Hi, we need an aircraft for the medical delivery contest: a fixed-wing drone that takes off and lands vertically, then flies to the drop point on its wing. It carries one 1.8 kg parcel, 140 x 95 mm and 160 mm high. We load the parcel by hand while the aircraft stands, and it has to release it in flight on command. The rules cap take-off mass at 10 kg, parcel included. Plan for 25 km in still air at about 20 m/s, plus two minutes of hover. I want at least 1.3 times the loaded weight available as balanced hover thrust.

It flies outdoors in dry weather from a level pad 3 m square, and must survive touching down at 1 m/s. It travels in a van with 1.3 m of width and 2.1 m of length free, so rigging on site must need neither glue nor soldering. Our packs and chargers are six-cell lithium, 22.2 V nominal. Keep the peak draw to about 3.7 kW at that voltage. One person must be able to cut all power from outside, by hand and in one move, electronics included.

We build two a year, the aircraft and a spare. This is a middle-budget project: spend on drives and battery, and keep the rest modest. We're a student workshop making one-off aircraft, with no money for moulds or dies, and the labour is evenings and weekends. Anything that breaks should be replaceable without rebuilding the aircraft.

---

**1. What the brief means in newtons**

The cap leaves 8.2 kg for the empty aircraft, and that is my budget. My estimate with leads and paint is 8.8 kg, so I size everything for 10.6 kg, or 104 N. Cases:
- Hover with reserve.
- A 3 g pull-up.
- Landing at 1 m/s.
- Cruise at 20 m/s, where the air pressure is 245 Pa. About 0.65 m² of wing then needs a lift coefficient of 104 / (245 x 0.65) = 0.65, which is comfortable for a 15% thick, cambered section.

**2. Three rotors, two of which tilt**

Four fixed lifting rotors plus a cruise propeller would be simplest to control. At 1.5 times the weight each lifter gives 39 N. Even at 0.3 kg for motor, controller and propeller, five sets weigh 1.5 kg, and four stand idle in cruise. A tail-sitter needs no tilting, but it lays the parcel on its side and stands badly in wind.

I choose two tilting rotors ahead of the wing and a fixed one on the boom, about 1.1 kg before the tilt units. The rear propeller folds when stopped. The price is that losing any one rotor ends the hover. The autopilot must be set to stop the other two then, and we fly both hover and transition only over ground kept clear of people. The size of that ground still has to be worked out from height, speed and wind.

The front rotors stand 200 ahead of the frame datum and the rear one 755 behind it. With the centre of gravity estimated at 157, the rear carries 104 x 357/955 = 39 N and each front one 33 N. The front discs have a 184 radius and, when upright, end just ahead of the wing's nose, so they do not blow down on it.

**3. Parcel on the balance point**

The parcel stands between the two wing spars, centred at 165. Dropping it moves the centre of gravity by about 2 mm. The battery goes as far forward as the nose allows.

The tail is far aft: 100 g there shifts the balance by 0.1 x 1130/10.6 = 11 mm. A 0.8 nylon skin on both tail panels would weigh about 0.2 kg more than light foam under glass. That is 21 mm, most of my estimated 26 mm stability margin. So the tail is foam: 30 kg/m³ polystyrene under one ply of 49 g/m² glass.

A V-tail needs two surfaces and two servos instead of three. One boom carries both it and the rear rotor; a second would add about 150 g.

**4. Tubes carry, skins only shape**

- **Outer wing spar, 21.9 x 20 carbon.** At 3 g the outer wing puts about 35 N m on the joint: 35,000/314 = 112 MPa.
- **Arm, 20 x 18.** 52 N at 232 from its socket gives 12,100/270 = 45 MPa.
- **Boom, 25 x 22.** Air load on the tail, 2 x 30 N x cos 30° = 52 N at 900 from the socket, gives 46,800/614 = 76 MPa. The rear rotor's 58 N at 422 gives 40 MPa.

These are modest for whole tubes of roll-wrapped carbon. The cross screws' holes, 7 wide in the main spar and 6.1 in outer spars and boom, lie in top and bottom; the stress there, and in the main spar at the fuselage, has to be worked out before release. A 14 mm rear spar stops the wing from turning about the round main one.

In the fuselage, two 3 mm plywood sides with formers, tray and shelf join the tubes. A load-bearing shell would be cut open by the hatch, doors and nose, just where it must be stiff.

**5. Skins without moulds**

Wing and fuselage skins are laser-sintered PA12, mostly 0.8 and 1.2 thick. Spar sleeves, servo pockets and cable ways come with them. Seams keep the longest piece near 330 for the powder bed.

Glassed foam wings would be lighter: the nylon wing skin alone is about 1.06 m² x 0.8 mm = 0.85 kg. I took nylon for less hand work, but it is the first place to recover mass.

**6. Tilting and steering**

| Axis | Needs | Has |
|---|---|---|
| Tilt | 0.30 kg x 9.81 x 0.052 m = 0.15 N m, held level | 1.6 N m lasting |
| Front rotor, hover | 0.95 x 33/52 = 0.60 N m | 0.70 N m lasting |
| Rear rotor, hover | 1.15 x 39/58 = 0.77 N m | 0.86 N m lasting |
| Aileron or ruddervator | about 0.27 N m, full air pressure at 0.4 chord | 0.6 N m lasting |

Thrust passes through the tilt axis, so it barely loads the servo. The cradle is milled 6061 aluminium. One leg is screwed to the servo's horn. The other turns on a sealed 5 x 13 x 4 bearing, so the servo's shaft does not carry the thrust alone.

Travel is 15° aft to 90° forward, with stops at 17° and 93°. Tilting the pair in opposite senses steers yaw. About 2° balances the rear motor's torque: 0.77 / (2 x 33 x 0.336) = 0.035 rad.

**7. Doors that hold without power**

The parcel goes in through a back hatch and stands on two belly doors. It rests on rails 14 from the hinges, so each link carries only about 7 N, or 20 N at 3 g. One servo turns a crank that lies 4° past dead centre when shut, and the parcel's weight presses it towards its stop. The open doors reach below the landing pads, so they may open only in the air. The autopilot must block them on the ground; this isn't set up yet.

**8. One current path, one key**

The 14 Ah pack feeds a distribution board through 8 AWG leads. A removable arming plug at the rear, rated 150 A lasting and 200 A for seconds, breaks every rail. Controllers are limited to 50, 50 and 60 A; servos and electronics bring the peak to 168 A.

Leads between nose and tail run in the fuselage cheeks, which keeps the cargo bay free. The front motors' leads hang in a loop below the tilt axis, slack from stop to stop.

**Making**

- Skins and fittings: sintered PA12. Cross-screw holes are drilled in a jig.
- Frame: laser-cut birch plywood.
- Tail: routed foam, glassed.
- Cradles: milled. Mast feet: turned. Rear motor seat: sawn channel. Links and servo covers: laser-cut sheet.
- Distribution board: six layers of heavy copper.
- Bought: tubes, motors, propellers, controllers, servos, battery, radios, connectors and polyurethane pads.

**Assembly and service**

1. Build the bay with its doors, then glue formers, tray and shelf between the sides.
2. Add rear shell, cheeks and pads, and push the spars through.
3. Slide on inner panels, bands and arm nodes; fit arms and tilt units.
4. Pin each outer spar, then glue its panels on in place.
5. Build the tail on the boom, push it into its socket, pin and clamp it.
6. Plug in the leads, strap in the battery and close the covers. Propellers and arming key go on last.

Each outer wing comes off with one screw and two plugs. Do this with the battery in. The nose shell and hatch each open with one hand-turned screw.

**Check against the brief**

- **Parcel, loading and release:** size met, with a 143 x 98 chute and about 3 free above the 160 height. The drop is to be tested.
- **10 kg take-off:** missed by about 0.6 kg. At the cap, the parcel may weigh only 1.2 kg. The wing panels must change to glassed foam; what that saves has to be worked out, and any rest of the 0.6 kg must come off elsewhere.
- **Hover reserve of 1.3:** to be tested. The rear rotor limits it: 58/39 = 1.49 at best.
- **25 km plus hover:** to be tested. The pack holds 311 Wh. Two minutes of hover at 95 A take 70 Wh, and cruise at an assumed 500 W takes 174 Wh.
- **Pad:** met, 2.5 m span.
- **Van:** met, 1.04 x 1.88 m over the propellers with the outer wings off. These, 1.0 x 0.3 m each, lie beside the boom.
- **1 m/s landing:** to be tested. 5.3 J in half the pads' 25 height means about 530 N on average, weight included, and twice that at the peak of a springy pad. The frame must be worked out for it.
- **3.7 kW:** met at 22.2 V (168 A). A full 25.2 V pack can give 4.2 kW for seconds.
- **Power cut:** met, one pull on the rear arming key opens every rail. The hand comes within 0.2 m of the rear blades, so the key must get a pull cord, led clear of them.
- **Rigging without glue or solder:** met, one screw and two plugs a wing.
- **Six-cell packs:** met, the pack is 6S, 22.2 V.
- **Dry outdoor use:** to be tested.
- **Replacing what breaks:** missed in part. Outer wings, tilt units and the boom with its tail come off with screws, but inner panels, bands, cheeks and rear shell are glued to the frame. These, and the spars, arms, arm nodes and side rods that pass through them, must be held by screws instead; the strength and added mass of those joints have to be worked out.
- **Cost:** not costed.

Weak spots: it must land nearly level. Keels under wingtips and tail touch at about 6°, but a fully lowered control surface touches first: an aileron at about 5.3° of roll, a ruddervator at about 5.5° nose-up. The autopilot must centre them before touchdown, and the wind limit for landing has to be worked out. With the front rotors tilted to cruise, their blades reach 41 below ground level, so it cannot land like an aeroplane. What to do with a stuck tilt servo must be settled before release. With battery and parcel out, a light push on the tail tips it back.

I have not yet drawn the foam wing or the screwed joints into the model that follows. I won't release the aircraft to fly until the stresses in tubes and frame and the wind limit are worked out, the key has its cord, the doors are blocked on the ground, the answer to a stuck tilt servo is settled, the screwed joints are in, the mass with them is under the cap, the size of the clear ground is worked out and the autopilot's stop after a lost rotor has been tried with the propellers off.

design.py (build123d, millimetres) builds the pieces and their assembly, and ends with product, the parts list, where each made piece names the folder of its shop programs. Its other words: bodies: what moves as one, the first standing still; joins: how the copies of a body hold; joints: a tree, each at 0 in the pose drawn; stops: copies that meet at the end of a range; loops: pins that close a linkage; cables: drawn only; order: each copy with the way it comes from, and how far; show: about six seconds of the product at work; yearly: how many are made in a year; spec: the ratings, loads, sizes and flows of such a product; drives: what moves each axis; tools: tool points with their payload; balances: it walks, flies, swims or balances. Part 1 of 5:

FILE: design.py
"""Tilt-rotor VTOL delivery drone: a sintered nylon skin and a foam tail on a frame of carbon tubes and plywood.

x runs along the span (+x is the pilot's left), y aft, z up. Sizes count from the frame plane, which holds the axes of main spar, arms and boom.
"""
import math
from collections import namedtuple
from functools import cache

from build123d import *


# ---- Walls and fits
SKIN = 0.8
RIB = 1.0
WALL = 1.2  # fuselage
STOUT = 2.0  # ribs, webs and sleeves that take a rotor's thrust or a spar's end
EDGE = 1.2  # blunt trailing edges
BOND = 0.3  # glue gap round a tube, on the diameter
GRIP = 0.1  # play of a clamp before it is drawn up
SLIP = 0.4  # play of a tube that slides through a closed sintered bore, on the diameter
SLIDE = 0.5  # play on each side of a cover that comes off
PLUG_FIT = 0.02
PLY = 3.0
M3_HOLE, M3_CLOSE = 3.4, 3.2  # clearance holes, medium and close
FRAME_HEIGHT = 143  # frame plane over the floor

# ---- Wing. Sections: nose y, nose z, chord, thickness, camber
ROOT, KINK, TIP = 185, 705, 1195
ROOT_FOIL = (-22, -12, 326, 0.15, 0.072, 2.4)
KINK_FOIL = (8, -14, 272, 0.15, 0.076, 2.9)
TIP_FOIL = (74, -14, 178, 0.15, 0.085, 2.4)
BAND_IN, BAND_OUT = 299, 393
MIDDLE_END, KINK_END, OUTER_END = 550, 709, 880  # seams that keep each panel within the powder bed
SPAR_Y, SPAR_D, SPAR_BORE = 100, 25, 22
JOINER_D, JOINER_BORE, JOINER_FROM, JOINER_TO = 21.9, 20, 250, 940  # telescopic 22 tube
REAR_Y, REAR_Z, REAR_D, REAR_BORE, REAR_TO = 223, -7.5, 14, 12, 470  # the parcel passes between the two spars
SPARS = ((SPAR_Y, 0, SPAR_D), (REAR_Y, REAR_Z, REAR_D))
MIDDLE_RIB, NOSE_RIB, TIP_RIBS, RIB_WINDOW_END, SEAM_PEG_BACK, POWDER_D = 482, 795, (960, 1040, 1120), 172, 10, 6
CROSS_D, CROSS_L, CROSS_HOLE = 5, 30, 5.1  # the cross screws' shoulders seat on their inserts, so they pin the tubes and squeeze nothing
LINER_D, LINER_BORE, SPAR_LINER_L, BOOM_LINER_L = 6, 5.2, 21, 24  # steel spacers line the cross holes of outer spars and boom
BOLT_CRUSH_D, ARM_CRUSH_L, BOOM_CRUSH_L = 5, 19, 24  # spacers that keep the M3 bolts from crushing the tubes, and their threads off the leads
SPAR_HOLE = 7  # leaves the wing screw 1 each way for the scatter of the bonded parts
KEY_W, KEY_L, KEY_PLAY = 3, 6, 0.1  # notches in the ends of arms and boom, which keys in their sockets clock
# Winglet: bend radius, turn, height of the tip, rake of the tip, trailing edge y, nose y through the bend and at the tip
WINGLET_R, WINGLET_TURN, WINGLET_TOP, WINGLET_RAKE, WINGLET_TAIL = 36, 83, 157, 5, 258
WINGLET_NOSE, WINGLET_TIP_NOSE = (TIP_FOIL[0], 80, 88, 98, 107), 178
SKID_W, TIP_SKID, TAIL_SKID = 4, ((130, -12), (170, -28), (222, -28), (230, -16), (190, -10)), ((1268, -20), (1312, -36), (1332, -36), (1336, -20))  # keels under winglets and tail hub strike first in a leaning landing
DOWEL_Y, DOWEL_Z, DOWEL_D, DOWEL_L = (122, 165), -2, 4, 16

# ---- Fuselage. Sections: nose y, nose z, tail y, tail z, height of the back
RIDGE, CREASE, COLLAR = 14, 95, 166
KEEL_HULL = (-212, -28, 440, 5, 92, 138, 5)
CREASE_HULL = (-147, -19, 425, -15, 74, 130, 5)
COLLAR_FOIL = (-24, -12, 340, 0.15, 0.068, 1.9)
BELLY = -118
FLOOR_Z = BELLY + WALL
FRAME_FOOT = FLOOR_Z + SLIDE
SEAM, HATCH_END = 116, 254.8  # the cargo hatch lies between the nose and rear shells, which fit the powder bed
ARCH_DEPTH, ARCH_Y, BEAD_DEPTH, RIDGE_RIB_FROM, RIDGE_RIB_DEPTH = 12, SEAM - 8, 5, -120, 9
PEG_X, HATCH_PEG_X, PEG_D, PEG_L = 45, 65, 5, 3.5  # pegs hold one end of nose shell and hatch, a latch screw the other
INLET_X, INLET_Y, INLET_TOP = (153, 165), -22, 3
NOSE_LATCH, LATCH_D = (-15, 34), 20
HATCH_LATCH, LATCH_HEAD, LATCH_L, LATCH_DEPTH, LATCH_BOSS = (0, 238), 3, 18, 15, 11
BUTTON_AT, BUTTON_D = (0, 378), 20  # under the boom, beside the arming key
ANTENNA_X, ANTENNA_Y, ANTENNA_WAY = 106, -58, (0.66, -0.2, 0.72)
PITOT_X, PITOT_Y, PITOT_DROP, PITOT_L, PITOT_BODY = 620, 176, 42, 66, (10, 16)  # under the wing, 100 outside the propeller's wash

# ---- Plywood frame
SIDE_X = CREASE - PLY
NOSE_FORMER_Y, FRONT_FORMER_Y, BAY_FORMER_Y, TAIL_FORMER_Y = -86, SEAM - PLY, 253, 330  # front faces
TRAY_Z, SHELF_Z = -53, 16  # undersides
TRAY_TONGUE, TRAY_ENDS, SHELF_FRONT = 88, (-132, 44), -56
TENON, TENON_PLAY = 20, 0.2
FORMER_TENONS = {NOSE_FORMER_Y: (-25,), FRONT_FORMER_Y: (-80, -40), BAY_FORMER_Y: (-80, -18), TAIL_FORMER_Y: (-35,)}
TRAY_TENONS, SHELF_TENONS, GUIDE_TENON = (-50, 25), (-10, 36), 184
PAD_X, PAD_Y, PAD_D, PAD_STUD = 88, (93, 276), 25, 6  # the four pads take the 5 J of a landing at 1 m/s in half their height
PAD_BLOCK, PAD_UPSTAND, PIN_STOP_Y = (21, 40, 12), (4, 14), 15
BATTERY, BATTERY_Y, STRAP_Y, STRAP_W, STRAP_T = (75, 186, 62), -65, (-105, -31), 20, 1.5
BATTERY_OUTLET = (24, 17, 11)
BOARD, BOARD_T, BOARD_R, BOARD_Y, BOARD_HOLES, POST = (100, 76), 2.0, 3, -14, (91, 67), 8
BOARD_Z = SHELF_Z + PLY + POST
# Connector families: width, height, depth of the socket, grip of the plug, pitch of the poles
CONNECTORS = {"QS8": (37, 14, 21, 26, 20), "XT60": (15.6, 8.2, 13, 12, 7.2), "MR60": (20.5, 8.5, 13, 12, 6.3), "XT30": (10.2, 5.2, 12, 9, 5), "PH": (14, 4.8, 7.6, 3, 2)}
SOCKET_PINS = {"QS8": (25, 5), "XT60": (15.4, 2.7), "XT30": (14.1, 1.9)}  # distance behind the mouth, hole in the board
# Signal plugs: width, thickness, length inside and outside the socket. Servo is a JR plug, three poles at 2.54; Signal is a JST GH plug, six poles at 1.25; Mast is a JST SH plug, four poles at 1
SIGNALS, LEAD_SOCKET_WALL, LEAD_SOCKET_L = {"Servo": (7.9, 2.6, 6, 8), "Signal": (8.75, 4.15, 3.2, 2.5), "Mast": (5, 2.8, 3, 2)}, 1, 14
# Sockets on the board: family, x and y of the mouth, and its heading counted from aft
PORTS = {"battery": ("QS8", 0, -46, 180), "left": ("XT60", 53, 18, -90), "right": ("XT60", -53, 18, 90), "rear": ("XT60", 53, -10, -90),
         "servo": ("XT30", 26, 40, 0), "computer": ("XT30", 31, -40, 180), "pilot": ("PH", 8, 38, 0)}
ARMING_X, ARMING_Y, ARMING_HOLE = -43.5, (-22, -6), 5  # the arming loop's ring lugs are screwed to two terminals on the board
TERMINAL, LUG_T, LUG_REACH, LUG_BARREL = (10, 9), 1.5, 12, (8, 16)  # diameter and height; the lug's barrel hangs beside the board's edge
PILOT, PILOT_Y, PILOT_PITCH, DAMPER_T = (85, 44, 16), 75, 6.5, 4
# What is plugged into the autopilot's two ends, from the front, and into its front face
PILOT_ENDS = {1: ("radio", "controller", "GNSS", "probe", "rear controller"), -1: ("radio", "controller", "GNSS", "probe", "button", "servo bus")}
PILOT_FRONT = {"power": 14, "computer": -32}
SERVO_BOX, SERVO_BOX_Z = (60, 14, 34), (8, 13, 18, 23)
SERVO_BOX_ENDS = {1: ("tilt", "aileron", "ruddervator", "door"), -1: ("tilt", "aileron", "ruddervator", "servo bus")}
TAIL_PLUG_AT = (34, 22)
RADIO, RADIO_AT = (26, 44, 12), (75, -14)
COMPUTER, COMPUTER_Y = (85, 58, 20), 10
SENSOR_X, SENSOR_Y, SENSOR_HOLES = 66, 10, 20
ARMING_KEY_X, ARMING_KEY_Z, ARMING_KEY = -48, -50, CONNECTORS["QS8"][:2]
DROP_HOLE = (52, -66)

# ---- Cargo bay. The parcel is set in and lifted out from above, onto the shut doors; in flight they drop it
DOOR_X, DOOR_Z, DOOR_PIN, DOOR_PIN_FROM, DOOR_PIN_L = 79, -111, 3, 80, 209
DOOR_T, DOOR_RIB, DOOR_LUG, DOOR_KNUCKLE, DOOR_BEARING, DOOR_RELIEF, DOOR_RAIL = 1.5, 3, (-24, 2), 10, 12, 6, -14
DOOR_SERVO_Z, CRANK_R, CRANK_T, LINK_T, LINK_W, LINK_PIN, LINK_EYE = -35, 17, 6.5, 2.66, 9, 4, 4.1
CRANK_PAST, CRANK_TAB, CRANK_STOP_R, CRANK_STOP_D = 4, 8, 26.5, 6
TAB_ANGLE, CRANK_FREE = -55, 3  # the tab sweeps under the shaft, away from the boom's mouth; the servo's travel ends this many degrees short of the stop
MOUNT_X, MOUNT_Z, MOUNT_RIM, MOUNT_POCKET = (-13, 33), (-24, 13), 5, 8  # the servo mount's spigot in the bay former, from the shaft; its flange and the depth of its pocket
PARCEL, PARCEL_PLAY = (140, 95, 160), 1.5
PARCEL_Y = SEAM + PARCEL_PLAY + PARCEL[1] / 2
GUIDE_Z, GUIDE_FLARE, GUIDE_WALL, GUIDE_STRUT_Z = (-100, -16, 2, 34), 20, 1.5, -62  # heights: foot, start of the sides' flare and of the back's, rim

# ---- Arms, side rods and tilt units
ARM_X, ARM_D = 336, 20
ROD_Y, ROD_D, ROD_ENTRY = -43, 12, 139
SLEEVE_D, SLEEVE_L, SLEEVE_PINCH_Y = 26, 54, -21
TILT_Y = -200
ARM_BORE, ARM_FROM, ARM_TO, ARM_BOLT_Y, ARM_BOLT_GRIP, ROD_BORE = 18, TILT_Y + 50, 60, TILT_Y + 59, 29, 10
TILT_STOP, STOP_D, STOP_REACH = 17, 7, 15  # a peg stops the cradle before the blades reach the wing
CRUISE_STOP, CRUISE_LIP = 93, (12, 4.5, 8)  # a lip under the housing stops the cradle's skirt just past cruise
SERVO, SERVO_TOP = (40, 20, 28), 15  # length, width, height; the shaft lies half a width from one end
SERVO_HOLES, SERVO_HOLE_W = (14, 26), 5.5
HORN_D, HORN_TOP, HORN_PCD = 20, 4.5, 14  # disc horn on a 25-tooth spline
HOUSING_W, HOUSING_FLOOR, HOUSING_END = 38, -14, 82
CRADLE_W, CRADLE_LEG, CRADLE_TOP, CRADLE_PLATE = 49, 5, 26, 4
CRADLE_FRONT, CRADLE_BACK, CRADLE_R, CRADLE_FILLET, CRADLE_HEEL = -17.5, 16, 10, 4.2, 17
SKIRT_T, SKIRT_Z = 2, 9
SLIT_X, SLIT_Z, SLIT_W = 17.5, (12, 19), 2
BEARING_D, BEARING_W, BEARING_SEAT, BEARING_STOP, BEARING_LEAD, HORN_EYE = 13, 4, 12.99, 11, 0.3, 6  # a sealed 695 bearing in an N7 seat
MOTOR_D, FRONT_MOTOR_H, REAR_MOTOR_H = 47, 48, 35
MOTOR_PCD, PROP_HOLES = 25, 12  # four M3 under a motor and two M3 in its bell
PROP_R, PROP_HUB, PROP_PLATE = 184, 6, 1.5
PROP_ROWS = ((8, 15, 0, 5), (26, 19, 10, 3.6), (50, 30, 22, 3.2), (80, 29, 17, 2.8), (115, 24, 12, 2.2), (152, 18, 9, 1.8))  # radius, chord, pitch angle, thickness
PROP_TIP = (12, 7, 1.4)
PROP_TURN = (0, 36, 0)  # left, right, rear
FOLD_TIP_R, FOLD_R, FOLD_Z, FOLD_T, FOLD_PIN = 190.5, 18, 5, 3, 3  # the 15 inch rear blades fold aft when their motor stops
ESC, ESC_FINS, ESC_Y = (60, 30, 16), (11, 4, 2.5, 7), -94  # fins: count, pitch, width and depth of the gaps. Each controller lies in its rotor's wash
ESC_PORT_Z, ESC_SLOT_AT, ESC_SLOT, TIE_PITCH = 9.5, (365, -15), (20, 11), 32
GROMMET_Y, GROMMET_WAYS, REAR_GROMMET_AT = (-7, 7), (-3, 6), (51, -50)  # ways: x of the power pair and of the signal lead
MAIN, BRANCH, PHASE, LEAD, CORE, LEAD_GAP = 6.3, 4.5, 3.2, 2.4, 1.1, 0.1  # 8, 12 and 14 AWG, a signal lead and one of its cores
# Each motor's three leads are tied on a bridge at both ends of their free length. In front they hang in a loop under the tilt axis, which keeps them slack from stop to stop
TIE_W, TIE_T, TIE_SLOT, BRIDGE = 4, 1, (4.6, 1.5), (9.6, 2.5)
LEAD_SADDLE, LEAD_SADDLE_Z, LEAD_SADDLE_HOLES, LEAD_SADDLE_EAR, HOUSING_TIE_Y = (26, 7.6), 14.5, 21, 2, 48
LOOP_Y, LOOP_DROP = 18, 14  # the loop's lowest point in hover, behind and under the tilt axis
FRONT_PHASE_RISE = 5  # the leads leave a front motor this far over its foot, and arch clear of the cradle's edge

# ---- Masts and ports in the bands
MAST_X, MAST_Y, MAST_LEAN, MAST_D, MAST_BORE, MAST_FROM, MAST_TO = 318, 140, 6, 10, 8, 15, 105
FOOT_D, FOOT_T = 25, 2.5
FOOT_NECK, FOOT_SPIGOT, FOOT_SPIGOT_L, FOOT_STEM, FOOT_STEM_TO, FOOT_BORE, FOOT_LEAD = 9, 10, 9, 7.9, 32, 6, 0.5  # the head's plug passes the bore
FOOT_FLAT, SPIGOT_FLAT, FLAT_L, HEAD_SCREW_Z, HEAD_BOSS = 4, 4.3, 6, -8, 7.5  # flats clock the foot in the band and the mast on the foot, and a screw the head on the mast, so the compass points ahead
DISC_D = 48
PORT_AT, PORT_SIZE, VENT_Y = (336, 80), (23, 46), 184

# ---- Boom and tail. Tail sections: nose y, chord, hinge y
BOOM_D, REAR_MOTOR_Y, REAR_SEAT_Z = 25, 755, 26
BOOM_BORE, BOOM_FROM, BOOM_END, BOOM_SCREW_Y = 22, BAY_FORMER_Y + PLY, 1150, 293
# The boom's socket: a spigot and two pegs in each former, and a jaw with a screw near each end
SOCKET_D, SOCKET_SPIGOT, SOCKET_FLANGE, SOCKET_PEG_X, SOCKET_PEG_FIT = 31, 29, (76, 36, 2.5), 31, 0.15
JAW_Y, JAW_L, JAW_SLOT, JAW_EAR, JAW_SCREW_X = (272, 314), 22, 1.5, (12, 16), -20.5
GUARD_D, GUARD_BORE, GUARD_FROM, BUNG_L, TAIL_LEAD_AT = 23, 20, 236, 10, (5.5, 5)  # a trough carries the tail's leads over the door crank; a bung holds them in the boom's mouth
BOOM_PLAY = 2  # in the rear shell, which must not touch the boom
REAR_ESC_Y, BOOM_TIE_Y = 640, (470, 506, 542)
MOTOR_SEAT, SEAT_SCREW_Y, SEAT_SCREW_Z = (31.75, 14.287, 2), 11, 17  # the rear motor stands on a 1 1/4 x 9/16 inch channel, whose legs bear on inserts in the clamp
TAIL_X, TAIL_ANGLE, TAIL_SPAN, TAIL_THICK = 19, 30, 434, 0.10
TAIL_ROOT, TAIL_TIP = (1082, 412, 1412), (1262, 164, 1346)
TAIL_SPAR_D, TAIL_SPAR_BORE, TAIL_SOCKET, TAIL_STAGGER, TAIL_LEAD_Y = 8, 6, 26, 5.5, 1321
TAIL_SPARS = ((1205, 150), (1292, 390))  # y and reach
# Lightening pockets in each half's flat face: depth and corners
TAIL_HOLLOWS = ((10, ((10, 1112), (120, 1170), (120, 1188), (10, 1188))), (11, ((10, 1222), (150, 1222), (150, 1275), (10, 1275))), (6.5, ((162, 1190), (290, 1245), (290, 1275), (162, 1275))))
HOLLOW_R = 6.5
HUB_FROM, HUB_TO, HUB_WALL = 1010, 1338, 1

# ---- Control surfaces
KNUCKLE, HINGE_PIN, HINGE_GAP, LUG_W = 3.5, 2, 0.7, 8
AILERON_HINGE, AILERON_FROM = 0.67, KINK_END + 2
THIN_SERVO, THIN_SERVO_HOLES = (30, 10, 33), ((-29, -18), (-5, -18))
SERVO_ARM, SERVO_AHEAD, PUSHROD, ARM_FACE = 20, 50, 52, 4
COVER_X, COVER_Y, COVER_T = (-57, 14), (-26, 15), 0.91
SERVO_WINDOW, FRAME_T, POCKET_PLAY, POCKET_R = ((-48.5, 5.5), (-24, 13)), 5, 0.5, 2.5  # the window passes the servo with its plug in
SHANK_D, SHANK_HOLE, SHANK_L = 4, 4.1, 30  # of a hinge point in the tail's foam
COVER_SCREWS = ((-53, -10), (10, -20), (10, 10))
SHOULDER_D, SHOULDER_L = 3, 3
# A ruddervator is one strip of foam. Its section counts from the hinge pin, with the upper face level; fitted, it droops by that angle
STRIP, STRIP_DROOP = ((-2.8, 3.5), (80, 3.5), (80, 2.3), (3, -12.4), (-2.8, -2.5)), 5.5
FORK_W, FORK_BACK, FORK_Z, FORK_SHANK_L = 14, 7.5, -2, 20
SADDLE, SADDLE_PEG_Y, SADDLE_PEG_L = (18, (3, 33), 1.2), 18, 6

ADD, CUT, KEEP = Mode.ADD, Mode.SUBTRACT, Mode.INTERSECT
BASE = (Align.CENTER, Align.CENTER, Align.MIN)
FAR = 2000
SIDES, HANDS = (1, -1), ("Left", "Right")


def sin(a):
    return math.sin(math.radians(a))


def cos(a):
    return math.cos(math.radians(a))


def tan(a):
    return math.tan(math.radians(a))


def around(middle, size):
    return middle - size / 2, middle + size / 2


def circle_of(diameter, count, first=0):
    return [(diameter / 2 * cos(first + k * 360 / count), diameter / 2 * sin(first + k * 360 / count)) for k in range(count)]


# ---- Features that many pieces share
def block(xs, ys, zs, mode=ADD, frame=Plane.XY):
    """A box between two values on each axis."""
    with Locations(frame.location * Pos(sum(xs) / 2, sum(ys) / 2, sum(zs) / 2)):
        Box(*(abs(b - a) for a, b in (xs, ys, zs)), mode=mode)


def rod(a, b, d, mode=ADD, frame=Plane.XY):
    """A boss or a bore from one point to another."""
    a, b = (frame.from_local_coords(Vector(p)) for p in (a, b))
    with Locations(Plane(a, z_dir=b - a).location):
        Cylinder(d / 2, (b - a).length, align=BASE, mode=mode)


def lead_in(mouth, inward, d, size=0.5, frame=Plane.XY):
    """A 45 degree chamfer at the mouth of a bore."""
    a = frame.from_local_coords(Vector(mouth))
    with Locations(Plane(a, z_dir=frame.from_local_coords(Vector(mouth) + Vector(inward)) - a).location):
        Cone(d / 2 + size, d / 2 - 0.1, size + 0.1, align=BASE, mode=CUT)


def tube_keys(end, d, bore):
    """Two round-nosed keys on the floor of a socket, for the notches in a tube's end. The plane's z points out of the tube."""
    width, nose = KEY_W - 2 * KEY_PLAY, KEY_W / 2 - KEY_L + BOND
    for side in SIDES:
        xs = (side * (bore / 2 - 0.3), side * (d / 2 + 0.6))
        block(xs, around(0, width), (nose, 0), frame=end)
        rod((xs[0], 0, nose), (xs[1], 0, nose), width, frame=end)


def tie_bridge(frame, depth):
    """A lug for three leads, which lie along the plane's y on its face; a tie passes through the slot behind them."""
    block(around(0, BRIDGE[0]), around(0, TIE_SLOT[0] + 4), (-depth, 0), frame=frame)
    block(around(0, BRIDGE[0] + 2 * TIE_SLOT[1]), around(0, TIE_SLOT[0]), (-BRIDGE[1] - TIE_SLOT[1], -BRIDGE[1]), CUT, frame)


def outline(plane, *runs):
    """A face from runs of points: two make a line, three an arc, more a spline. Lines close the gaps between them."""
    runs = [[plane.from_local_coords(Vector(p)) for p in run] for run in runs]
    edges = []
    for run, after in zip(runs, runs[1:] + runs[:1]):
        if len(run) == 2:
            edges.append(Edge.make_line(*run))
        elif len(run) == 3:
            edges.append(Edge.make_three_point_arc(*run))
        elif len(run) > 3:
            edges.append(Edge.make_spline(run, parameters=list(range(len(run)))))
        if (after[0] - run[-1]).length > 1e-6:
            edges.append(Edge.make_line(run[-1], after[0]))
    return Face(Wire(edges))


def corners(plane, points, radius=0):
    face = outline(plane, *[[p] for p in points])
    return face.fillet_2d(radius, face.vertices()) if radius else face


def at_x(x):
    return Plane.YZ.offset(x)


def at_y(y):
    return Plane.XZ.offset(-y)


def mirrored(part):
    with BuildPart() as other:
        add(mirror(part, Plane.YZ, mode=Mode.PRIVATE))
    return other.part


# ---- Sections. A profile gives (y, z) for u from -1 (trailing edge, below) by 0 (nose) to 1 (trailing edge, above)
def foil(nose_y, nose_z, chord, thick, camber=0, incidence=0, share=1):
    """NACA four-digit thickness on a parabolic camber line, over that share of its chord."""
    def point(u):
        s = share * u * u
        half = 5 * thick * chord * (0.2969 * math.sqrt(s) - 0.126 * s - 0.3516 * s**2 + 0.2843 * s**3 - 0.1036 * s**4) + s * EDGE / 2
        return Vector(nose_y + chord * s, nose_z + chord * s * (4 * camber * (1 - s) - tan(incidence)) + math.copysign(half, u))
    return point


def hull(nose_y, nose_z, tail_y, tail_z, back, belly, fullness):
    """A thick section whose belly is fullest under the cargo bay."""
    def swell(s, full):
        return math.sqrt(s) * (1 - s) * (1 + full * s)
    halves = [(height / max(swell(k / 100, full) for k in range(100)), full) for height, full in ((back, 0.4), (-belly, fullness))]

    def point(u):
        s, (height, full) = u * u, halves[u < 0]
        return Vector(nose_y + (tail_y - nose_y) * s, nose_z + (tail_z - nose_z) * s + height * swell(s, full) + math.copysign(s * EDGE / 2, u))
    return point


def blend(a, b, share):
    return lambda u: a(u) * (1 - share) + b(u) * share


def inset(profile, u, wall):
    along = (profile(u + 1e-4) - profile(u - 1e-4)).normalized()
    return profile(u) + Vector(along.Y, -along.X) * wall


def skin_at(profile, y, side, wall=0):
    """The point at y on the upper (1) or lower (-1) side."""
    return inset(profile, side * math.sqrt((y - profile(0).X) / (profile(1).X - profile(0).X)), wall)


def section(plane, profile, wall=0, end=None, steps=14):
    end = end or (0.98 if wall else 1)
    return outline(plane, [inset(profile, end * k / steps, wall) for k in range(steps, -steps - 1, -1)])


def wing(x):
    if x <= KINK:
        return blend(foil(*ROOT_FOIL), foil(*KINK_FOIL), (x - ROOT) / (KINK - ROOT))
    return blend(foil(*KINK_FOIL), foil(*TIP_FOIL), (x - KINK) / (TIP - KINK))


@cache
def fuselage(x):
    if abs(x) <= CREASE:
        out = x * x / (2 * RIDGE) if abs(x) < RIDGE else abs(x) - RIDGE / 2
        return blend(hull(*KEEL_HULL), hull(*CREASE_HULL), out / (CREASE - RIDGE / 2))
    return blend(hull(*CREASE_HULL), foil(*COLLAR_FOIL), min((abs(x) - CREASE) / (COLLAR - CREASE), 1))


def hull_z(x, y, side=1):
    return skin_at(fuselage(x), y, side).Y


def on_hull(x, y, side=1):
    """The plane that touches the fuselage's back (1) or belly (-1) there."""
    rise = Vector(hull_z(x - 5, y, side) - hull_z(x + 5, y, side), hull_z(x, y - 5, side) - hull_z(x, y + 5, side), 10)
    return Plane((x, y, hull_z(x, y, side)), z_dir=rise * side)


def hinge_share(row):
    return (row[2] - row[0]) / row[1]


def tail(x):
    """The fixed part of a tail panel, up to the hinge."""
    return blend(*(foil(row[0], 0, row[1], TAIL_THICK, share=hinge_share(row)) for row in (TAIL_ROOT, TAIL_TIP)), x / TAIL_SPAN)


# ---- Control surfaces: their span, end sections, the hinge's u in each, bevel, and places along the hinge
Flap = namedtuple("Flap", "start end first last profiles hinge_u bevel lugs horn seam panel")
AILERON = Flap(KINK, TIP, AILERON_FROM, TIP - 1.5, (wing(KINK), wing(TIP)), (math.sqrt(AILERON_HINGE),) * 2, 23, (35, 155, 305, 460), 115, 950, wing)
RUDDERVATOR = Flap(0, TAIL_SPAN, 1, TAIL_SPAN, tuple(foil(row[0], 0, row[1], TAIL_THICK) for row in (TAIL_ROOT, TAIL_TIP)),
                   tuple(math.sqrt(hinge_share(row)) for row in (TAIL_ROOT, TAIL_TIP)), None, (30, 155, 280, 405), 100, None, tail)
TAIL_PLANE = Plane((TAIL_X, 0, 0), x_dir=(cos(TAIL_ANGLE), 0, sin(TAIL_ANGLE)), z_dir=(-sin(TAIL_ANGLE), 0, cos(TAIL_ANGLE)))


@cache
def hinge_frame(flap):
    """x runs along the hinge pin, which lies just under the upper skin."""
    a, b = (at_x(x).from_local_coords(inset(p, u, KNUCKLE)) for x, p, u in zip((flap.start, flap.end), flap.profiles, flap.hinge_u))
    return Plane(a, x_dir=b - a, z_dir=(b - a).cross(Vector(0, 1, 0)))


def seat(panel, centre, along, xs, ys, depth, up=None):
    """A flat seat sunk into a panel's underside, so that a cover of that depth lies nowhere proud."""
    def under(p):
        return at_x(p.X).from_local_coords(skin_at(panel(p.X), p.Y, -1))
    aft = Vector(0, 0, 1).cross(along).normalized()
    up = up or along.cross(under(centre + aft * ys[1]) - under(centre + aft * ys[0])).normalized()
    rise = max((under(centre + along * x + aft * y) - centre).dot(up) for x in xs for y in (*ys, sum(ys) / 2))
    return Plane(centre + up * (rise + depth), x_dir=along, z_dir=up)


@cache
def servo_seat(flap):
    """Its origin lies under the servo's shaft, in the plane of the case's top. In the tail it lies level, for the router."""
    frame = hinge_frame(flap)
    spot = frame.from_local_coords((flap.horn, -SERVO_AHEAD, -20))
    return seat(flap.panel, spot, frame.x_dir, COVER_X, COVER_Y, COVER_T + 0.1, frame.z_dir if flap.panel is tail else None)


SHAFT_Z = THIN_SERVO[1] / 2
EYE_Z = SHAFT_Z - SERVO_ARM
MAST_PLANE = Plane((MAST_X, MAST_Y, skin_at(wing(MAST_X), MAST_Y, 1).Y - 1.2), x_dir=(1, 0, 0), z_dir=(0, sin(MAST_LEAN), cos(MAST_LEAN)))
ANTENNA_PLANE = Plane((ANTENNA_X, ANTENNA_Y, hull_z(ANTENNA_X, ANTENNA_Y)), x_dir=(ANTENNA_WAY[2], 0, -ANTENNA_WAY[0]), z_dir=ANTENNA_WAY).offset(1.5)
BUTTON_PLANE = on_hull(*BUTTON_AT, -1).offset(-1.2)
LATCHES = [on_hull(*NOSE_LATCH), on_hull(*HATCH_LATCH)]
PITOT_PLANE = Plane((PITOT_X, PITOT_Y, skin_at(wing(PITOT_X), PITOT_Y, -1).Y), x_dir=(1, 0, 0), z_dir=(0, 0, 1))

# With the doors shut each link lies past the crank's axis, so the parcel presses the crank onto its stop.
DOOR_FROM, DOOR_TO = FRONT_FORMER_Y + PLY, BAY_FORMER_Y
DOOR_PULLS = {side: Vector(side * (DOOR_X + DOOR_LUG[0]), 0, DOOR_Z + DOOR_LUG[1] - DOOR_SERVO_Z) for side in SIDES}
CRANK_EYES = {side: pull.normalized().rotate(Axis.Y, -CRANK_PAST) * -CRANK_R for side, pull in DOOR_PULLS.items()}
LINK_L = (DOOR_PULLS[1] - CRANK_EYES[1]).length
CRANK_STOP = tuple(Vector(CRANK_STOP_R, (CRANK_TAB + CRANK_STOP_D) / 2).rotate(Axis.Z, TAB_ANGLE + CRANK_FREE))[:2]
CRANK_Y = BAY_FORMER_Y + PLY - HORN_TOP
LINK_Y = {1: CRANK_Y - CRANK_T - 5.5, -1: CRANK_Y - CRANK_T}  # the face that each link runs on
DOOR_OPENING = DOOR_X + 9


# ======== Wing
def wing_body(x0, x1, wall=0):
    loft([section(at_x(x), wing(x), wall) for x in (x0, *[KINK] * (x0 < KINK < x1), x1)], ruled=True)


def web(y, xs=(-FAR, FAR), sleeve=0, sleeve_to=FAR, wall=SKIN, z=0):
    """Leaves a shear web standing in a panel's room, with a sleeve for a spar."""
    block(xs, around(y, wall), (-80, 80), CUT)
    if sleeve:
        rod((xs[0], y, z), (min(xs[1], sleeve_to), y, z), sleeve + BOND + 2 * wall, CUT)


def rib(x):
    """Leaves a rib standing in a panel's room."""
    block(around(x, RIB), (-FAR, FAR), (-80, 80), CUT)


def spar_bore(y, d, x0, x1, blind=False, z=0):
    rod((x0 - 1, y, z), (x1 + (0 if blind else 1), y, z), d + BOND, CUT)
    lead_in((x0, y, z), (1, 0, 0), d + BOND, 0.4)


def rib_windows(x, profile, spans, margin=4, depth=RIB + 0.5):
    """Ways for cables and powder through the rib at x."""
    faces = [corners(at_x(x), [skin_at(profile, y, side, margin) for side, ys in ((1, (a, (a + b) / 2, b)), (-1, (b, a))) for y in ys], 2.5) for a, b in spans]
    extrude(faces, depth, both=True, mode=CUT)


def on_camber(x, y):
    return Vector(x, y, sum(skin_at(wing(x), y, side).Y for side in SIDES) / 2)


def wing_windows(x, thick=RIB, solid=()):
    """A way into each cell of the wing. solid: a stretch of the rib that carries something."""
    nose, reach = wing(x)(0).X, Vector(thick + 0.5, 0, 0)
    ys = [*(nose + 18, SPAR_Y - 18) * (nose < 50), SPAR_Y + 18, *solid, REAR_Y - 14 if x < KINK else RIB_WINDOW_END]
    rib_windows(x, wing(x), list(zip(ys[::2], ys[1::2])), depth=reach.X)
    for y in [(nose + SPAR_Y) / 2] * (nose >= 50) + [REAR_Y + 15] * (x < KINK):
        rod(on_camber(x, y) - reach, on_camber(x, y) + reach, POWDER_D, CUT)


def seam_peg(x, mode):
    """With the spar it sets the twist of the next panel. ADD: the peg; CUT: its hole."""
    foot = on_camber(x, wing(x)(0).X + SEAM_PEG_BACK)
    with Locations(Plane(foot, z_dir=(1, 0, 0)).location):
        Cylinder((PEG_D + BOND * (mode == CUT)) / 2, PEG_L - 1, align=BASE, mode=mode)
        if mode == ADD:
            with Locations((0, 0, PEG_L - 1)):
                Cone(PEG_D / 2, PEG_D / 2 - 1, 1, align=BASE)


def hinge_wall(flap, wall=0):
    block((-100, FAR), (-KNUCKLE - HINGE_GAP - wall, 200), (-80, 80), CUT, hinge_frame(flap))


def hinge_lugs(flap, lugs):
    frame = hinge_frame(flap)
    for x in lugs:
        back = -KNUCKLE - HINGE_GAP - RIB / 2
        extrude(outline(Plane(frame.from_local_coords((x, 0, 0)), x_dir=frame.y_dir, z_dir=frame.x_dir), [(back, 2.9)], [(0, 3), (3, 0), (2, -2.2)], [(back, -8)]), LUG_W / 2, both=True)
        rod((x - LUG_W, 0, 0), (x + LUG_W, 0, 0), HINGE_PIN + 0.15, CUT, frame)


def servo_frame(flap):
    """Leaves the frame of a servo pocket standing in a panel's room."""
    block((COVER_X[0] - 1.5, COVER_X[1] + 1.5), (COVER_Y[0] - 1.5, COVER_Y[1] + 1.5), (-10, FRAME_T), CUT, servo_seat(flap))


def servo_pocket(flap):
    frame = servo_seat(flap)
    block((COVER_X[0] - 0.3, COVER_X[1] + 0.3), (COVER_Y[0] - 0.3, COVER_Y[1] + 0.3), (-8, 0), CUT, frame)
    block(*SERVO_WINDOW, (-1, FRAME_T + 1), CUT, frame)
    for x, y in COVER_SCREWS:
        rod((x, y, -1), (x, y, 6), 1.75, CUT, frame)


@cache
def make_left_inner_panel():
    with BuildPart() as room:
        wing_body(ROOT + RIB, BAND_IN - RIB, SKIN)
        web(SPAR_Y, sleeve=SPAR_D)
        web(REAR_Y, sleeve=REAR_D, z=REAR_Z)
    with BuildPart() as panel:
        wing_body(ROOT, BAND_IN)
        add(room.part, mode=CUT)
        spar_bore(SPAR_Y, SPAR_D, ROOT, BAND_IN)
        spar_bore(REAR_Y, REAR_D, ROOT, BAND_IN, z=REAR_Z)
        wing_windows(ROOT)
        wing_windows(BAND_IN)
    return panel.part


NODE_FROM, NODE_W, NODE_RING, NODE_REAR_RING, NODE_SOCKET, NODE_WEB, BOSS_TOP = 32, 30, 31, 19, 27, (11, 29, 15), 20
CROSS_SEAT = BOSS_TOP - 6  # the lower face of a cross screw's insert
WING_LEADS, WING_LEAD_Z = {"Signal": 158, "Servo": 172}, -4  # y of the probe's and the aileron's plug at the wing joint


def node_web(plane, play=0):
    """Deepest at the main spar, where the rotor's moment is largest."""
    (_, front, rear) = NODE_WEB
    return corners(plane, [(SPAR_Y, -front / 2 - play), (REAR_Y, REAR_Z - rear / 2 - play), (REAR_Y, REAR_Z + rear / 2 + play), (SPAR_Y, front / 2 + play)])


@cache
def make_left_band():
    node_x = ARM_X - NODE_W / 2
    with BuildPart() as room:
        wing_body(BAND_IN + STOUT, BAND_OUT - STOUT, WALL + 0.2)
        web(SPAR_Y, (0, node_x), SPAR_D, wall=STOUT)
        web(REAR_Y, (0, node_x), REAR_D, wall=STOUT, z=REAR_Z)
        block(around(ARM_X, ARM_D + 5), (-50, NODE_FROM - 1), (-50, 50), CUT)
        rod((0, 0, -3), (0, 0, 10), FOOT_D + 3, CUT, MAST_PLANE)
        rod((0, 0, -FOOT_SPIGOT_L), (0, 0, 0), FOOT_SPIGOT + 5, CUT, MAST_PLANE)
        # Crossed ribs under the mast
        block(around(MAST_X, STOUT), (SPAR_Y, REAR_Y), (6, 60), CUT)
        block((0, FAR), around(MAST_Y, STOUT), (16.5, 60), CUT)
        block(around(ESC_SLOT_AT[0], ESC_SLOT[0] + 3), (-50, GROMMET_Y[1]), (-50, ESC_SLOT_AT[1] + ESC_SLOT[1] / 2 + 1.5), CUT)
    with BuildPart() as band:
        wing_body(BAND_IN, BAND_OUT)
        add(room.part, mode=CUT)
        spar_bore(SPAR_Y, SPAR_D, BAND_IN, node_x)
        spar_bore(REAR_Y, REAR_D, BAND_IN, node_x, z=REAR_Z)
        rod((ARM_X, -50, 0), (ARM_X, NODE_FROM, 0), ARM_D + BOND, CUT)
        wing_windows(BAND_IN, STOUT)
        # The node goes in through the outer rib
        with BuildSketch(at_x(BAND_OUT)):
            with Locations((SPAR_Y, 0)):
                Circle(NODE_RING / 2 + 0.5)
                Rectangle(11, BOSS_TOP + 0.5, align=(Align.CENTER, Align.MIN))
                Rectangle(11, NODE_RING + 1)
                Rectangle(SPAR_Y - NODE_FROM + 0.5, NODE_SOCKET + 1, align=(Align.MAX, Align.CENTER))
            add(node_web(Plane.XY, 0.5))
            with Locations((REAR_Y, REAR_Z)):
                Circle(NODE_REAR_RING / 2 + 0.4)
        extrude(amount=STOUT + 0.5, both=True, mode=CUT)
        rod((ARM_X, SPAR_Y, -40), (ARM_X, SPAR_Y, -10), 8.5, CUT)
        # Way out for the speed controller's leads
        with BuildSketch(at_y(GROMMET_Y[1])):
            with Locations(ESC_SLOT_AT):
                RectangleRounded(*ESC_SLOT, 3)
        extrude(amount=30, mode=CUT)
        # Half-round port, vent slot and mast seat
        with BuildSketch(Plane.XY.offset(15)):
            with Locations(PORT_AT):
                Ellipse(PORT_SIZE[0], PORT_SIZE[1] / 2)
                Rectangle(*PORT_SIZE, align=(Align.MAX, Align.CENTER), mode=KEEP)
        extrude(amount=30, mode=CUT)
        with BuildSketch(Plane.XY.offset(10)):
            with Locations((MAST_X + 2, VENT_Y)):
                SlotOverall(24, 5)
        extrude(amount=30, mode=CUT)
        rod((0, 0, 0), (0, 0, 10), FOOT_D + 0.6, CUT, MAST_PLANE)
        rod((0, 0, -2.5 * FOOT_SPIGOT_L), (0, 0, 1), FOOT_SPIGOT + 0.2, CUT, MAST_PLANE)
        block(around(0, FOOT_STEM), (SPIGOT_FLAT + 0.1, FOOT_SPIGOT / 2 + 1), (-FOOT_SPIGOT_L, FLAT_L - FOOT_SPIGOT_L - 0.5), frame=MAST_PLANE)  # for the foot's flat
    return band.part


@cache
def make_left_middle_panel():
    ys = (min(WING_LEADS.values()) - 8, max(WING_LEADS.values()) + 8)
    with BuildPart() as room:
        wing_body(BAND_OUT + RIB, MIDDLE_END - RIB, SKIN)
        web(SPAR_Y, sleeve=JOINER_D)
        web(REAR_Y, sleeve=REAR_D, sleeve_to=REAR_TO + 3, z=REAR_Z)
        rib(MIDDLE_RIB)
        block((0, BAND_OUT + 8), ys, around(WING_LEAD_Z, 10), CUT)
    with BuildPart() as panel:
        wing_body(BAND_OUT, MIDDLE_END)
        add(room.part, mode=CUT)
        spar_bore(SPAR_Y, JOINER_D, BAND_OUT, MIDDLE_END)
        spar_bore(REAR_Y, REAR_D, BAND_OUT, REAR_TO + 2, blind=True, z=REAR_Z)
        wing_windows(BAND_OUT, solid=(ys[0] - 3, ys[1] + 3))
        wing_windows(MIDDLE_RIB)
        wing_windows(MIDDLE_END)
        seam_peg(MIDDLE_END, ADD)
        for kind, y in WING_LEADS.items():
            width, thick = lead_socket_size(kind)
            block((0, BAND_OUT + 9), around(y, width + BOND), around(WING_LEAD_Z, thick + BOND), CUT)
    return panel.part


@cache
def make_left_kink_panel():
    d, height = PITOT_BODY
    with BuildPart() as room:
        wing_body(MIDDLE_END + RIB, KINK_END - RIB, SKIN)
        web(SPAR_Y, sleeve=JOINER_D)
        web(REAR_Y)
        rib(PITOT_X)
        rod((0, 0, -2), (0, 0, height / 2), d + 3, CUT, PITOT_PLANE)
    with BuildPart() as panel:
        wing_body(MIDDLE_END, KINK_END)
        add(room.part, mode=CUT)
        spar_bore(SPAR_Y, JOINER_D, MIDDLE_END, KINK_END)
        wing_windows(MIDDLE_END)
        wing_windows(PITOT_X, solid=around(PITOT_Y, d + 10))
        wing_windows(KINK_END)
        seam_peg(MIDDLE_END, CUT)
        seam_peg(KINK_END, ADD)
        # Seat of the airspeed probe
        rod((0, 0, -2), (0, 0, height), d + 0.2, CUT, PITOT_PLANE)
    return panel.part


@cache
def make_left_outer_panel():
    with BuildPart() as room:
        wing_body(KINK_END + RIB, OUTER_END - RIB, SKIN)
        web(SPAR_Y, sleeve=JOINER_D)
        hinge_wall(AILERON, RIB)
        servo_frame(AILERON)
        block(around(NOSE_RIB, RIB), (-FAR, SPAR_Y), (-80, 80), CUT)
    with BuildPart() as panel:
        wing_body(KINK_END, OUTER_END)
        add(room.part, mode=CUT)
        hinge_wall(AILERON)
        spar_bore(SPAR_Y, JOINER_D, KINK_END, OUTER_END)
        wing_windows(KINK_END)
        rib_windows(NOSE_RIB, wing(NOSE_RIB), [(wing(NOSE_RIB)(0).X + 18, SPAR_Y - 18)])
        wing_windows(OUTER_END)
        seam_peg(KINK_END, CUT)
        seam_peg(OUTER_END, ADD)
        hinge_lugs(AILERON, AILERON.lugs[:2])
        servo_pocket(AILERON)
    return panel.part


def dowel_bosses(x1, d):
    for y in DOWEL_Y:
        rod((TIP, y, DOWEL_Z), (x1, y, DOWEL_Z), d, CUT)


@cache
def make_left_tip_panel():
    with BuildPart() as room:
        wing_body(OUTER_END + RIB, TIP - RIB, SKIN)
        web(SPAR_Y, sleeve=JOINER_D, sleeve_to=JOINER_TO + 2)
        hinge_wall(AILERON, RIB)
        dowel_bosses(TIP - DOWEL_L / 2 - 1.5, DOWEL_D + 3)
        for x in TIP_RIBS:
            rib(x)
    with BuildPart() as panel:
        wing_body(OUTER_END, TIP)
        add(room.part, mode=CUT)
        hinge_wall(AILERON)
        spar_bore(SPAR_Y, JOINER_D, OUTER_END, JOINER_TO + 1, blind=True)
        for x in (OUTER_END, *TIP_RIBS):
            wing_windows(x)
        seam_peg(OUTER_END, CUT)
        rib_windows(TIP, wing(TIP), [(DOWEL_Y[0] + 9, DOWEL_Y[1] - 9)])
        hinge_lugs(AILERON, AILERON.lugs[2:])
        dowel_bosses(TIP - DOWEL_L / 2 - 0.2, DOWEL_D + 0.15)
    return panel.part


def winglet_sections(wall):
    """Five sections round the bend and ten up the blade. Camber and thickness fade on the way."""
    nose_y, nose_z, chord, thick, camber, incidence = TIP_FOIL
    bend = len(WINGLET_NOSE) - 1
    blade = (WINGLET_TOP - nose_z - WINGLET_R * (1 - cos(WINGLET_TURN))) / sin(WINGLET_TURN)
    for k in range(bend + 11):
        round_, up = min(k / bend, 1), max(k - bend, 0) / 10
        turn = WINGLET_TURN * round_
        y = WINGLET_NOSE[min(k, bend)] + (WINGLET_TIP_NOSE - WINGLET_NOSE[-1]) * up
        way = Vector(cos(turn), 0, sin(turn))
        origin = Vector(TIP + WINGLET_R * sin(turn), y, nose_z + WINGLET_R * (1 - cos(turn))) + way * (blade * up)
        end = nose_y + chord + (WINGLET_TAIL - nose_y - chord) * round_
        plane = Plane(origin, x_dir=Vector(0, cos(WINGLET_RAKE * up), 0) - way * sin(WINGLET_RAKE * up), z_dir=way * cos(WINGLET_RAKE * up) + Vector(0, sin(WINGLET_RAKE * up), 0))
        yield plane, section(plane, foil(0, 0, end - y, thick - 0.04 * round_, camber * (1 - 0.7 * round_), incidence * (1 - 0.6 * round_ - 0.4 * up)), wall, 0.92 if wall else 1)


@cache
def make_left_winglet():
    planes, faces = zip(*winglet_sections(1.05))
    with BuildPart() as room:
        loft(faces)
        block((0, TIP + RIB), (0, 400), (-80, 15), CUT)
        block((-50, 150), (-30, 30), (-WALL, 10), CUT, planes[-1])
        block((0, TIP + RIB + SKID_W), (TIP_SKID[1][0], 400), (-80, 15), CUT)  # solid over the skid
        dowel_bosses(TIP + DOWEL_L / 2 + 1.5, DOWEL_D + 3)
    with BuildPart() as winglet:
        loft([face for _, face in winglet_sections(0)])
        extrude(corners(at_x(TIP + RIB / 2), TIP_SKID), SKID_W, dir=(1, 0, 0))
        add(room.part, mode=CUT)
        rib_windows(TIP, wing(TIP), [(DOWEL_Y[0] + 9, DOWEL_Y[1] - 9)], 5)
        dowel_bosses(TIP + DOWEL_L / 2 + 0.2, DOWEL_D + 0.15)
    return winglet.part

# ======== Ailerons, which are sintered hollow, and ruddervators, which are of foam
def flap_runs(profile, hinge_u, bevel, wall):
    """Upper skin, lower skin and round nose. The front is bevelled so that the surface can go down."""
    centre, radius, end = inset(profile, hinge_u, KNUCKLE), KNUCKLE - wall, 0.98 if wall else 1
    normal = Vector(cos(bevel), sin(bevel))
    heel = centre - normal * radius
    aft, fore = -1.0, -0.4
    for _ in range(30):
        u = (aft + fore) / 2
        aft, fore = (u, fore) if (inset(profile, u, wall) - heel).dot(normal) > 0 else (aft, u)
    top = [inset(profile, hinge_u + (end - hinge_u) * k / 4, wall) for k in range(5)]
    under = [inset(profile, -end + (u + end) * k / 4, wall) for k in range(5)]
    return top, under, [heel, centre + Vector(-cos(35), sin(35)) * radius, top[0]]


def flap_section(flap, x, wall=0):
    share = (x - flap.start) / (flap.end - flap.start)
    root, tip = (flap_runs(p, u, flap.bevel, wall) for p, u in zip(flap.profiles, flap.hinge_u))
    return [[a * (1 - share) + b * share for a, b in zip(*pair)] for pair in zip(root, tip)]


def flap_body(flap, x0, x1, wall=0):
    loft([outline(at_x(x), *flap_section(flap, x, wall)) for x in (x0, x1)], ruled=True)


def flap_piece(flap, inner):
    """The inner length carries the horn. Two lengths fit the powder bed."""
    frame, pocket = hinge_frame(flap), servo_seat(flap)
    x0, x1 = (flap.first, flap.seam) if inner else (flap.seam, flap.last)
    lugs = flap.lugs[:2] if inner else flap.lugs[2:]
    horn_plane = Plane(frame.from_local_coords((flap.horn, 0, 0)), x_dir=frame.y_dir, z_dir=frame.x_dir)
    with BuildPart() as room:
        flap_body(flap, x0 + RIB, x1 - RIB, SKIN)
        for x in lugs:
            block(around(x, LUG_W + 3), (-10, KNUCKLE + 1.5), (-40, 10), CUT, frame)
            block(around(x, LUG_W + 11), (-10, KNUCKLE), (-KNUCKLE, 10), CUT, frame)
        if inner:
            block((flap.horn - 0.5, flap.horn + ARM_FACE + 0.5), (-10, 45), (-40, 10), CUT, frame)
    with BuildPart() as piece:
        flap_body(flap, x0, x1)
        add(room.part, mode=CUT)
        for x in lugs:
            block(around(x, LUG_W + 1), (-10, KNUCKLE + 0.5), (-40, 10), CUT, frame)
        rod((-10, 0, 0), (FAR, 0, 0), HINGE_PIN + 0.3, CUT, frame)
        top, under, _ = flap_section(flap, flap.seam)
        for k, d in ((0.6, 8), (1.6, 6)):
            spot = sum(((a * (1 - k % 1) + b * (k % 1)) / 2 for a, b in (top[int(k):int(k) + 2], under[::-1][int(k):int(k) + 2])), Vector())
            rod((flap.seam - 2, spot.X, spot.Y), (flap.seam + 2, spot.X, spot.Y), d, CUT)
        if inner:
            eye = horn_plane.to_local_coords(pocket.from_local_coords((0, PUSHROD, EYE_Z)))
            x = horn_plane.origin.X
            _, under, _ = flap_section(flap, x)
            feet = [horn_plane.to_local_coords(Vector(x, p.X, p.Y + 2)) for p in (under[4] + Vector(1, 0), under[3] * 0.5 + under[2] * 0.5)]
            arc = [(eye.X + 4 * cos(a), eye.Y + 4 * sin(a)) for a in (-50, -125, 160)]
            extrude(outline(horn_plane, [(feet[0].X, feet[0].Y)], [(feet[1].X, feet[1].Y)], arc), ARM_FACE, dir=frame.x_dir)
            rod((-1, PUSHROD, EYE_Z), (ARM_FACE + 1, PUSHROD, EYE_Z), 3, CUT, pocket)
    return piece.part


@cache
def make_left_inner_aileron():
    return flap_piece(AILERON, True)


@cache
def make_left_outer_aileron():
    return flap_piece(AILERON, False)


STRIP_MITRE = math.degrees(math.atan2(TAIL_ROOT[2] - TAIL_TIP[2], TAIL_SPAN))
STRIP_ENDS = [x / cos(STRIP_MITRE) for x in (RUDDERVATOR.first, RUDDERVATOR.last)]
STRIP_PLANE = Plane(hinge_frame(RUDDERVATOR).location * Rot(-STRIP_DROOP, 0, 0))
HORN_X = RUDDERVATOR.horn + ARM_FACE / 2


def under_strip(x):
    """The lower face of a ruddervator: y runs aft from its front edge, z into the foam."""
    aft, front = (Vector(x, *p) for p in STRIP[2:4])
    return Plane(front, x_dir=(1, 0, 0), z_dir=Vector(1, 0, 0).cross(aft - front))


def strip_holes():
    """Mouth, direction and depth of the holes for the hinge forks and the horn."""
    under = under_strip(HORN_X)
    return [*[(Vector(x, FORK_BACK, FORK_Z), Vector(0, 1, 0), FORK_SHANK_L + 1) for x in RUDDERVATOR.lugs], (under.from_local_coords((0, SADDLE_PEG_Y, 0)), under.z_dir, SADDLE_PEG_L + 1)]


@cache
def make_left_ruddervator():
    with BuildPart() as strip:
        extrude(corners(at_x(-20), STRIP), STRIP_ENDS[1] + 40, dir=(1, 0, 0))
        for x, out in zip(STRIP_ENDS, (-1, 1)):
            block((0, out * 60), (-200, 200), (-50, 50), CUT, Plane((x, 0, 0), x_dir=(cos(STRIP_MITRE), sin(STRIP_MITRE), 0), z_dir=(0, 0, 1)))
        # Notches for the hinge forks
        with BuildSketch():
            with Locations([(x, FORK_BACK) for x in RUDDERVATOR.lugs]):
                RectangleRounded(FORK_W + 2 * BOND, 20, POCKET_R, align=(Align.CENTER, Align.MAX))
        extrude(amount=20, both=True, mode=CUT)
        for mouth, inward, depth in strip_holes():
            rod(mouth - inward, mouth + inward * depth, SHANK_HOLE, CUT)
    return strip.part


def make_hinge_fork():
    """Built round the hinge pin. It straddles a hinge point; its shank is glued into the ruddervator."""
    r = KNUCKLE - 0.6
    with BuildPart() as fork:
        extrude(outline(Plane.YZ, [(0, r), (-r, 0), (0, -r)], [(r + 1, 2 * FORK_Z - 1), (FORK_BACK, 2 * FORK_Z - 1)], [(FORK_BACK, r)]), FORK_W / 2, both=True)
        with BuildSketch():
            with Locations((0, FORK_BACK)):
                RectangleRounded(FORK_W, 20, POCKET_R, align=(Align.CENTER, Align.MAX))
        extrude(amount=10, both=True, mode=KEEP)
        block(around(0, LUG_W + 0.6), (-10, KNUCKLE + 0.5), (-10, 10), CUT)
        rod((0, FORK_BACK, FORK_Z), (0, FORK_BACK + FORK_SHANK_L, FORK_Z), SHANK_D)
        chamfer(fork.edges().sort_by(Axis.Y)[-1], 0.8)
        rod((-FORK_W, 0, 0), (FORK_W, 0, 0), HINGE_PIN + 0.1, CUT)
    return fork.part


def make_tail_horn():
    """Its saddle is glued under a ruddervator, where a peg locates it."""
    under, (width, ys, thick) = under_strip(0), SADDLE
    eye = STRIP_PLANE.to_local_coords(servo_seat(RUDDERVATOR).from_local_coords((0, PUSHROD, EYE_Z)))
    feet = [[(p.Y, p.Z)] for p in (under.from_local_coords((0, y, -thick / 2)) for y in (ys[0] + 1, ys[1] - 6))]
    with BuildPart() as horn:
        block(around(0, width), ys, (-thick, 0), frame=under)
        rod((0, SADDLE_PEG_Y, 0), (0, SADDLE_PEG_Y, SADDLE_PEG_L), SHANK_D, frame=under)
        extrude(outline(Plane.YZ, *feet, [(eye.Y + 4 * cos(a), eye.Z + 4 * sin(a)) for a in (-45, -120, 170)]), ARM_FACE / 2, both=True)
        rod((-ARM_FACE, eye.Y, eye.Z), (ARM_FACE, eye.Y, eye.Z), 3, CUT)
    return horn.part


# ======== Tail. It is of rigid foam, to keep the centre of gravity ahead of the neutral point. The spars are staggered, so that each reaches across the hub
def tail_grooves(side):
    """From the root to where each ends: two spars and the servo's lead."""
    end = servo_seat(RUDDERVATOR).from_local_coords((-THIN_SERVO[2] - 12, 0, 0))
    return [*[((0, y + side * TAIL_STAGGER), (reach, y + side * TAIL_STAGGER)) for y, reach in TAIL_SPARS], ((0, TAIL_LEAD_Y), (end.X, end.Y))]


def hinge_holes():
    """Mouth and direction of the hole for each hinge point."""
    frame = hinge_frame(RUDDERVATOR)
    return [(frame.from_local_coords((x, -KNUCKLE - HINGE_GAP, 0)), -frame.y_dir) for x in RUDDERVATOR.lugs]


# Recess of the servo's frame and cover, then the window for the servo: x, y and depth from the seat
TAIL_POCKETS = (((COVER_X[0] - POCKET_PLAY, COVER_X[1] + POCKET_PLAY), (COVER_Y[0] - POCKET_PLAY, COVER_Y[1] + POCKET_PLAY), FRAME_T), (*SERVO_WINDOW, 20))


def tail_half(side, face):
    """The upper (1) or lower (-1) half of a fixed panel. The two are glued together round the spars."""
    with BuildPart() as half:
        loft([outline(at_x(x), [tail(x)(face * k / 20) for k in range(21)], [(tail(x)(1).X, 0)]) for x in (0, TAIL_SPAN)], ruled=True)
        hinge_wall(RUDDERVATOR)
        for a, b in tail_grooves(side):
            along = (Vector(b) - Vector(a)).normalized()
            r, length = (TAIL_SPAR_D + BOND) / 2, (Vector(b) - Vector(a)).length + 10
            groove = Plane(Vector(b), x_dir=along, z_dir=Vector(0, 0, face).cross(along))
            nose = [(BOND / 2 + TAIL_SPAR_D / 2 * cos(a), BOND / 2 + TAIL_SPAR_D / 2 * sin(a)) for a in (0, 45, 90)]
            revolve(outline(groove, [(r, 0)], nose, [(-length, r), (-length, 0)]), Axis(Vector(b), along), mode=CUT)
        extrude([corners(Plane.XY, points, HOLLOW_R).translate((0, 0, face * depth)) for depth, points in TAIL_HOLLOWS], 20, dir=(0, 0, -face), mode=CUT)
        if face > 0:
            for mouth, inward in hinge_holes():
                rod(mouth - inward, mouth + inward * (SHANK_L + 1), SHANK_HOLE, CUT)
        else:
            for xs, ys, depth in TAIL_POCKETS:
                with BuildSketch(servo_seat(RUDDERVATOR).offset(depth)):
                    with Locations((sum(xs) / 2, sum(ys) / 2)):
                        RectangleRounded(xs[1] - xs[0], ys[1] - ys[0], POCKET_R)
                extrude(amount=-40, mode=CUT)
    return half.part


def make_left_upper_tail():
    return tail_half(1, 1)


def make_left_lower_tail():
    return tail_half(1, -1)


def make_right_upper_tail():
    return mirrored(tail_half(-1, 1))


def make_right_lower_tail():
    return mirrored(tail_half(-1, -1))


def make_hinge_point():
    """Built round the hinge pin. Its shank is glued into the tail's foam."""
    back, r = -KNUCKLE - HINGE_GAP, KNUCKLE - 0.6
    with BuildPart() as point:
        extrude(outline(Plane.YZ, [(back, -r), (back, r)], [(0, r), (r, 0), (0, -r)]), LUG_W / 2, both=True)
        rod((0, back, 0), (0, back - SHANK_L, 0), SHANK_D)
        chamfer(point.edges().sort_by(Axis.Y)[0], 0.8)
        rod((-LUG_W, 0, 0), (LUG_W, 0, 0), HINGE_PIN + 0.2, CUT)
    return point.part


def make_servo_frame():
    """Glued into the tail's foam, it takes the screws of a servo's cover. It is turned over for the other side."""
    with BuildPart() as frame:
        with BuildSketch():
            with Locations((sum(COVER_X) / 2, sum(COVER_Y) / 2)):
                RectangleRounded(COVER_X[1] - COVER_X[0] + 0.6, COVER_Y[1] - COVER_Y[0] + 0.6, POCKET_R)
            window(*SERVO_WINDOW, 1)
            holes(COVER_SCREWS, 1.75)
        extrude(amount=FRAME_T)
    return frame.part


def on_root(z):
    return TAIL_X - z * tan(TAIL_ANGLE), z


# y, then half width and z of the ridge, the flank and the keel
HUB_ROWS = ((HUB_FROM, (6, 16), (35, -21), (31, -24)), (TAIL_ROOT[0] - 2, on_root(19), on_root(-16), (22, -23)),
            (1120, on_root(19), on_root(-10), (16, -22)), (HUB_TO, on_root(15), on_root(-10), (14, -20)))


def hub_body(wall=0):
    faces = []
    for y, ridge, flank, keel in HUB_ROWS:
        half = [(ridge[0] - 0.7 * wall, ridge[1] - wall), (flank[0] - 1.4 * wall, flank[1] + 0.2 * wall), (keel[0] - 0.5 * wall, keel[1] + wall)]
        faces.append(corners(at_y(min(max(y, HUB_FROM + wall), HUB_TO - wall)), half + [(-x, z) for x, z in half[::-1]]))
    loft(faces, ruled=True)


def tail_axis(side, y, x0, x1):
    return [Vector(side * p.X, p.Y, p.Z) for p in (TAIL_PLANE.from_local_coords((x, y, 0)) for x in (x0, x1))]


def make_tail_hub():
    with BuildPart() as room:
        hub_body(HUB_WALL)
        rod((0, HUB_FROM, 0), (0, BOOM_END + 1, 0), BOOM_D + BOND + 2 * HUB_WALL, CUT)
        block((-50, 50), (BOOM_END, BOOM_END + 2), (-50, 50), CUT)
        block(around(0, SKID_W), (TAIL_SPARS[1][0] - 10, FAR), (-50, -8), CUT)  # a rib over the skid
        for side in SIDES:
            for y, _ in TAIL_SPARS:
                rod(*tail_axis(side, y + side * TAIL_STAGGER, 1, -TAIL_SOCKET - 12), TAIL_SPAR_D + 4, CUT)
    with BuildPart() as hub:
        hub_body()
        extrude(corners(Plane.YZ, TAIL_SKID), SKID_W / 2, both=True)
        add(room.part, mode=CUT)
        rod((0, HUB_FROM - 1, 0), (0, BOOM_END, 0), BOOM_D + BOND, CUT)
        lead_in((0, HUB_FROM, 0), (0, 1, 0), BOOM_D + BOND, 0.4)
        tube_keys(Plane((0, BOOM_END, 0), x_dir=(0, 0, 1), z_dir=(0, 1, 0)), BOOM_D, BOOM_BORE)
        rod((0, BOOM_END - 1, 0), (0, BOOM_END + 3, 0), BOOM_BORE - 2, CUT)
        for side in SIDES:
            for y, _ in TAIL_SPARS:
                rod(*tail_axis(side, y + side * TAIL_STAGGER, 1, -TAIL_SOCKET), TAIL_SPAR_D + BOND, CUT)
            rod(*tail_axis(side, TAIL_LEAD_Y, 1, -3), 9, CUT)
        # Drain and powder holes in the keel
        for y in (1040, 1130, 1250):
            rod((0, y, -30), (0, y, -17), 10, CUT)
    return hub.part
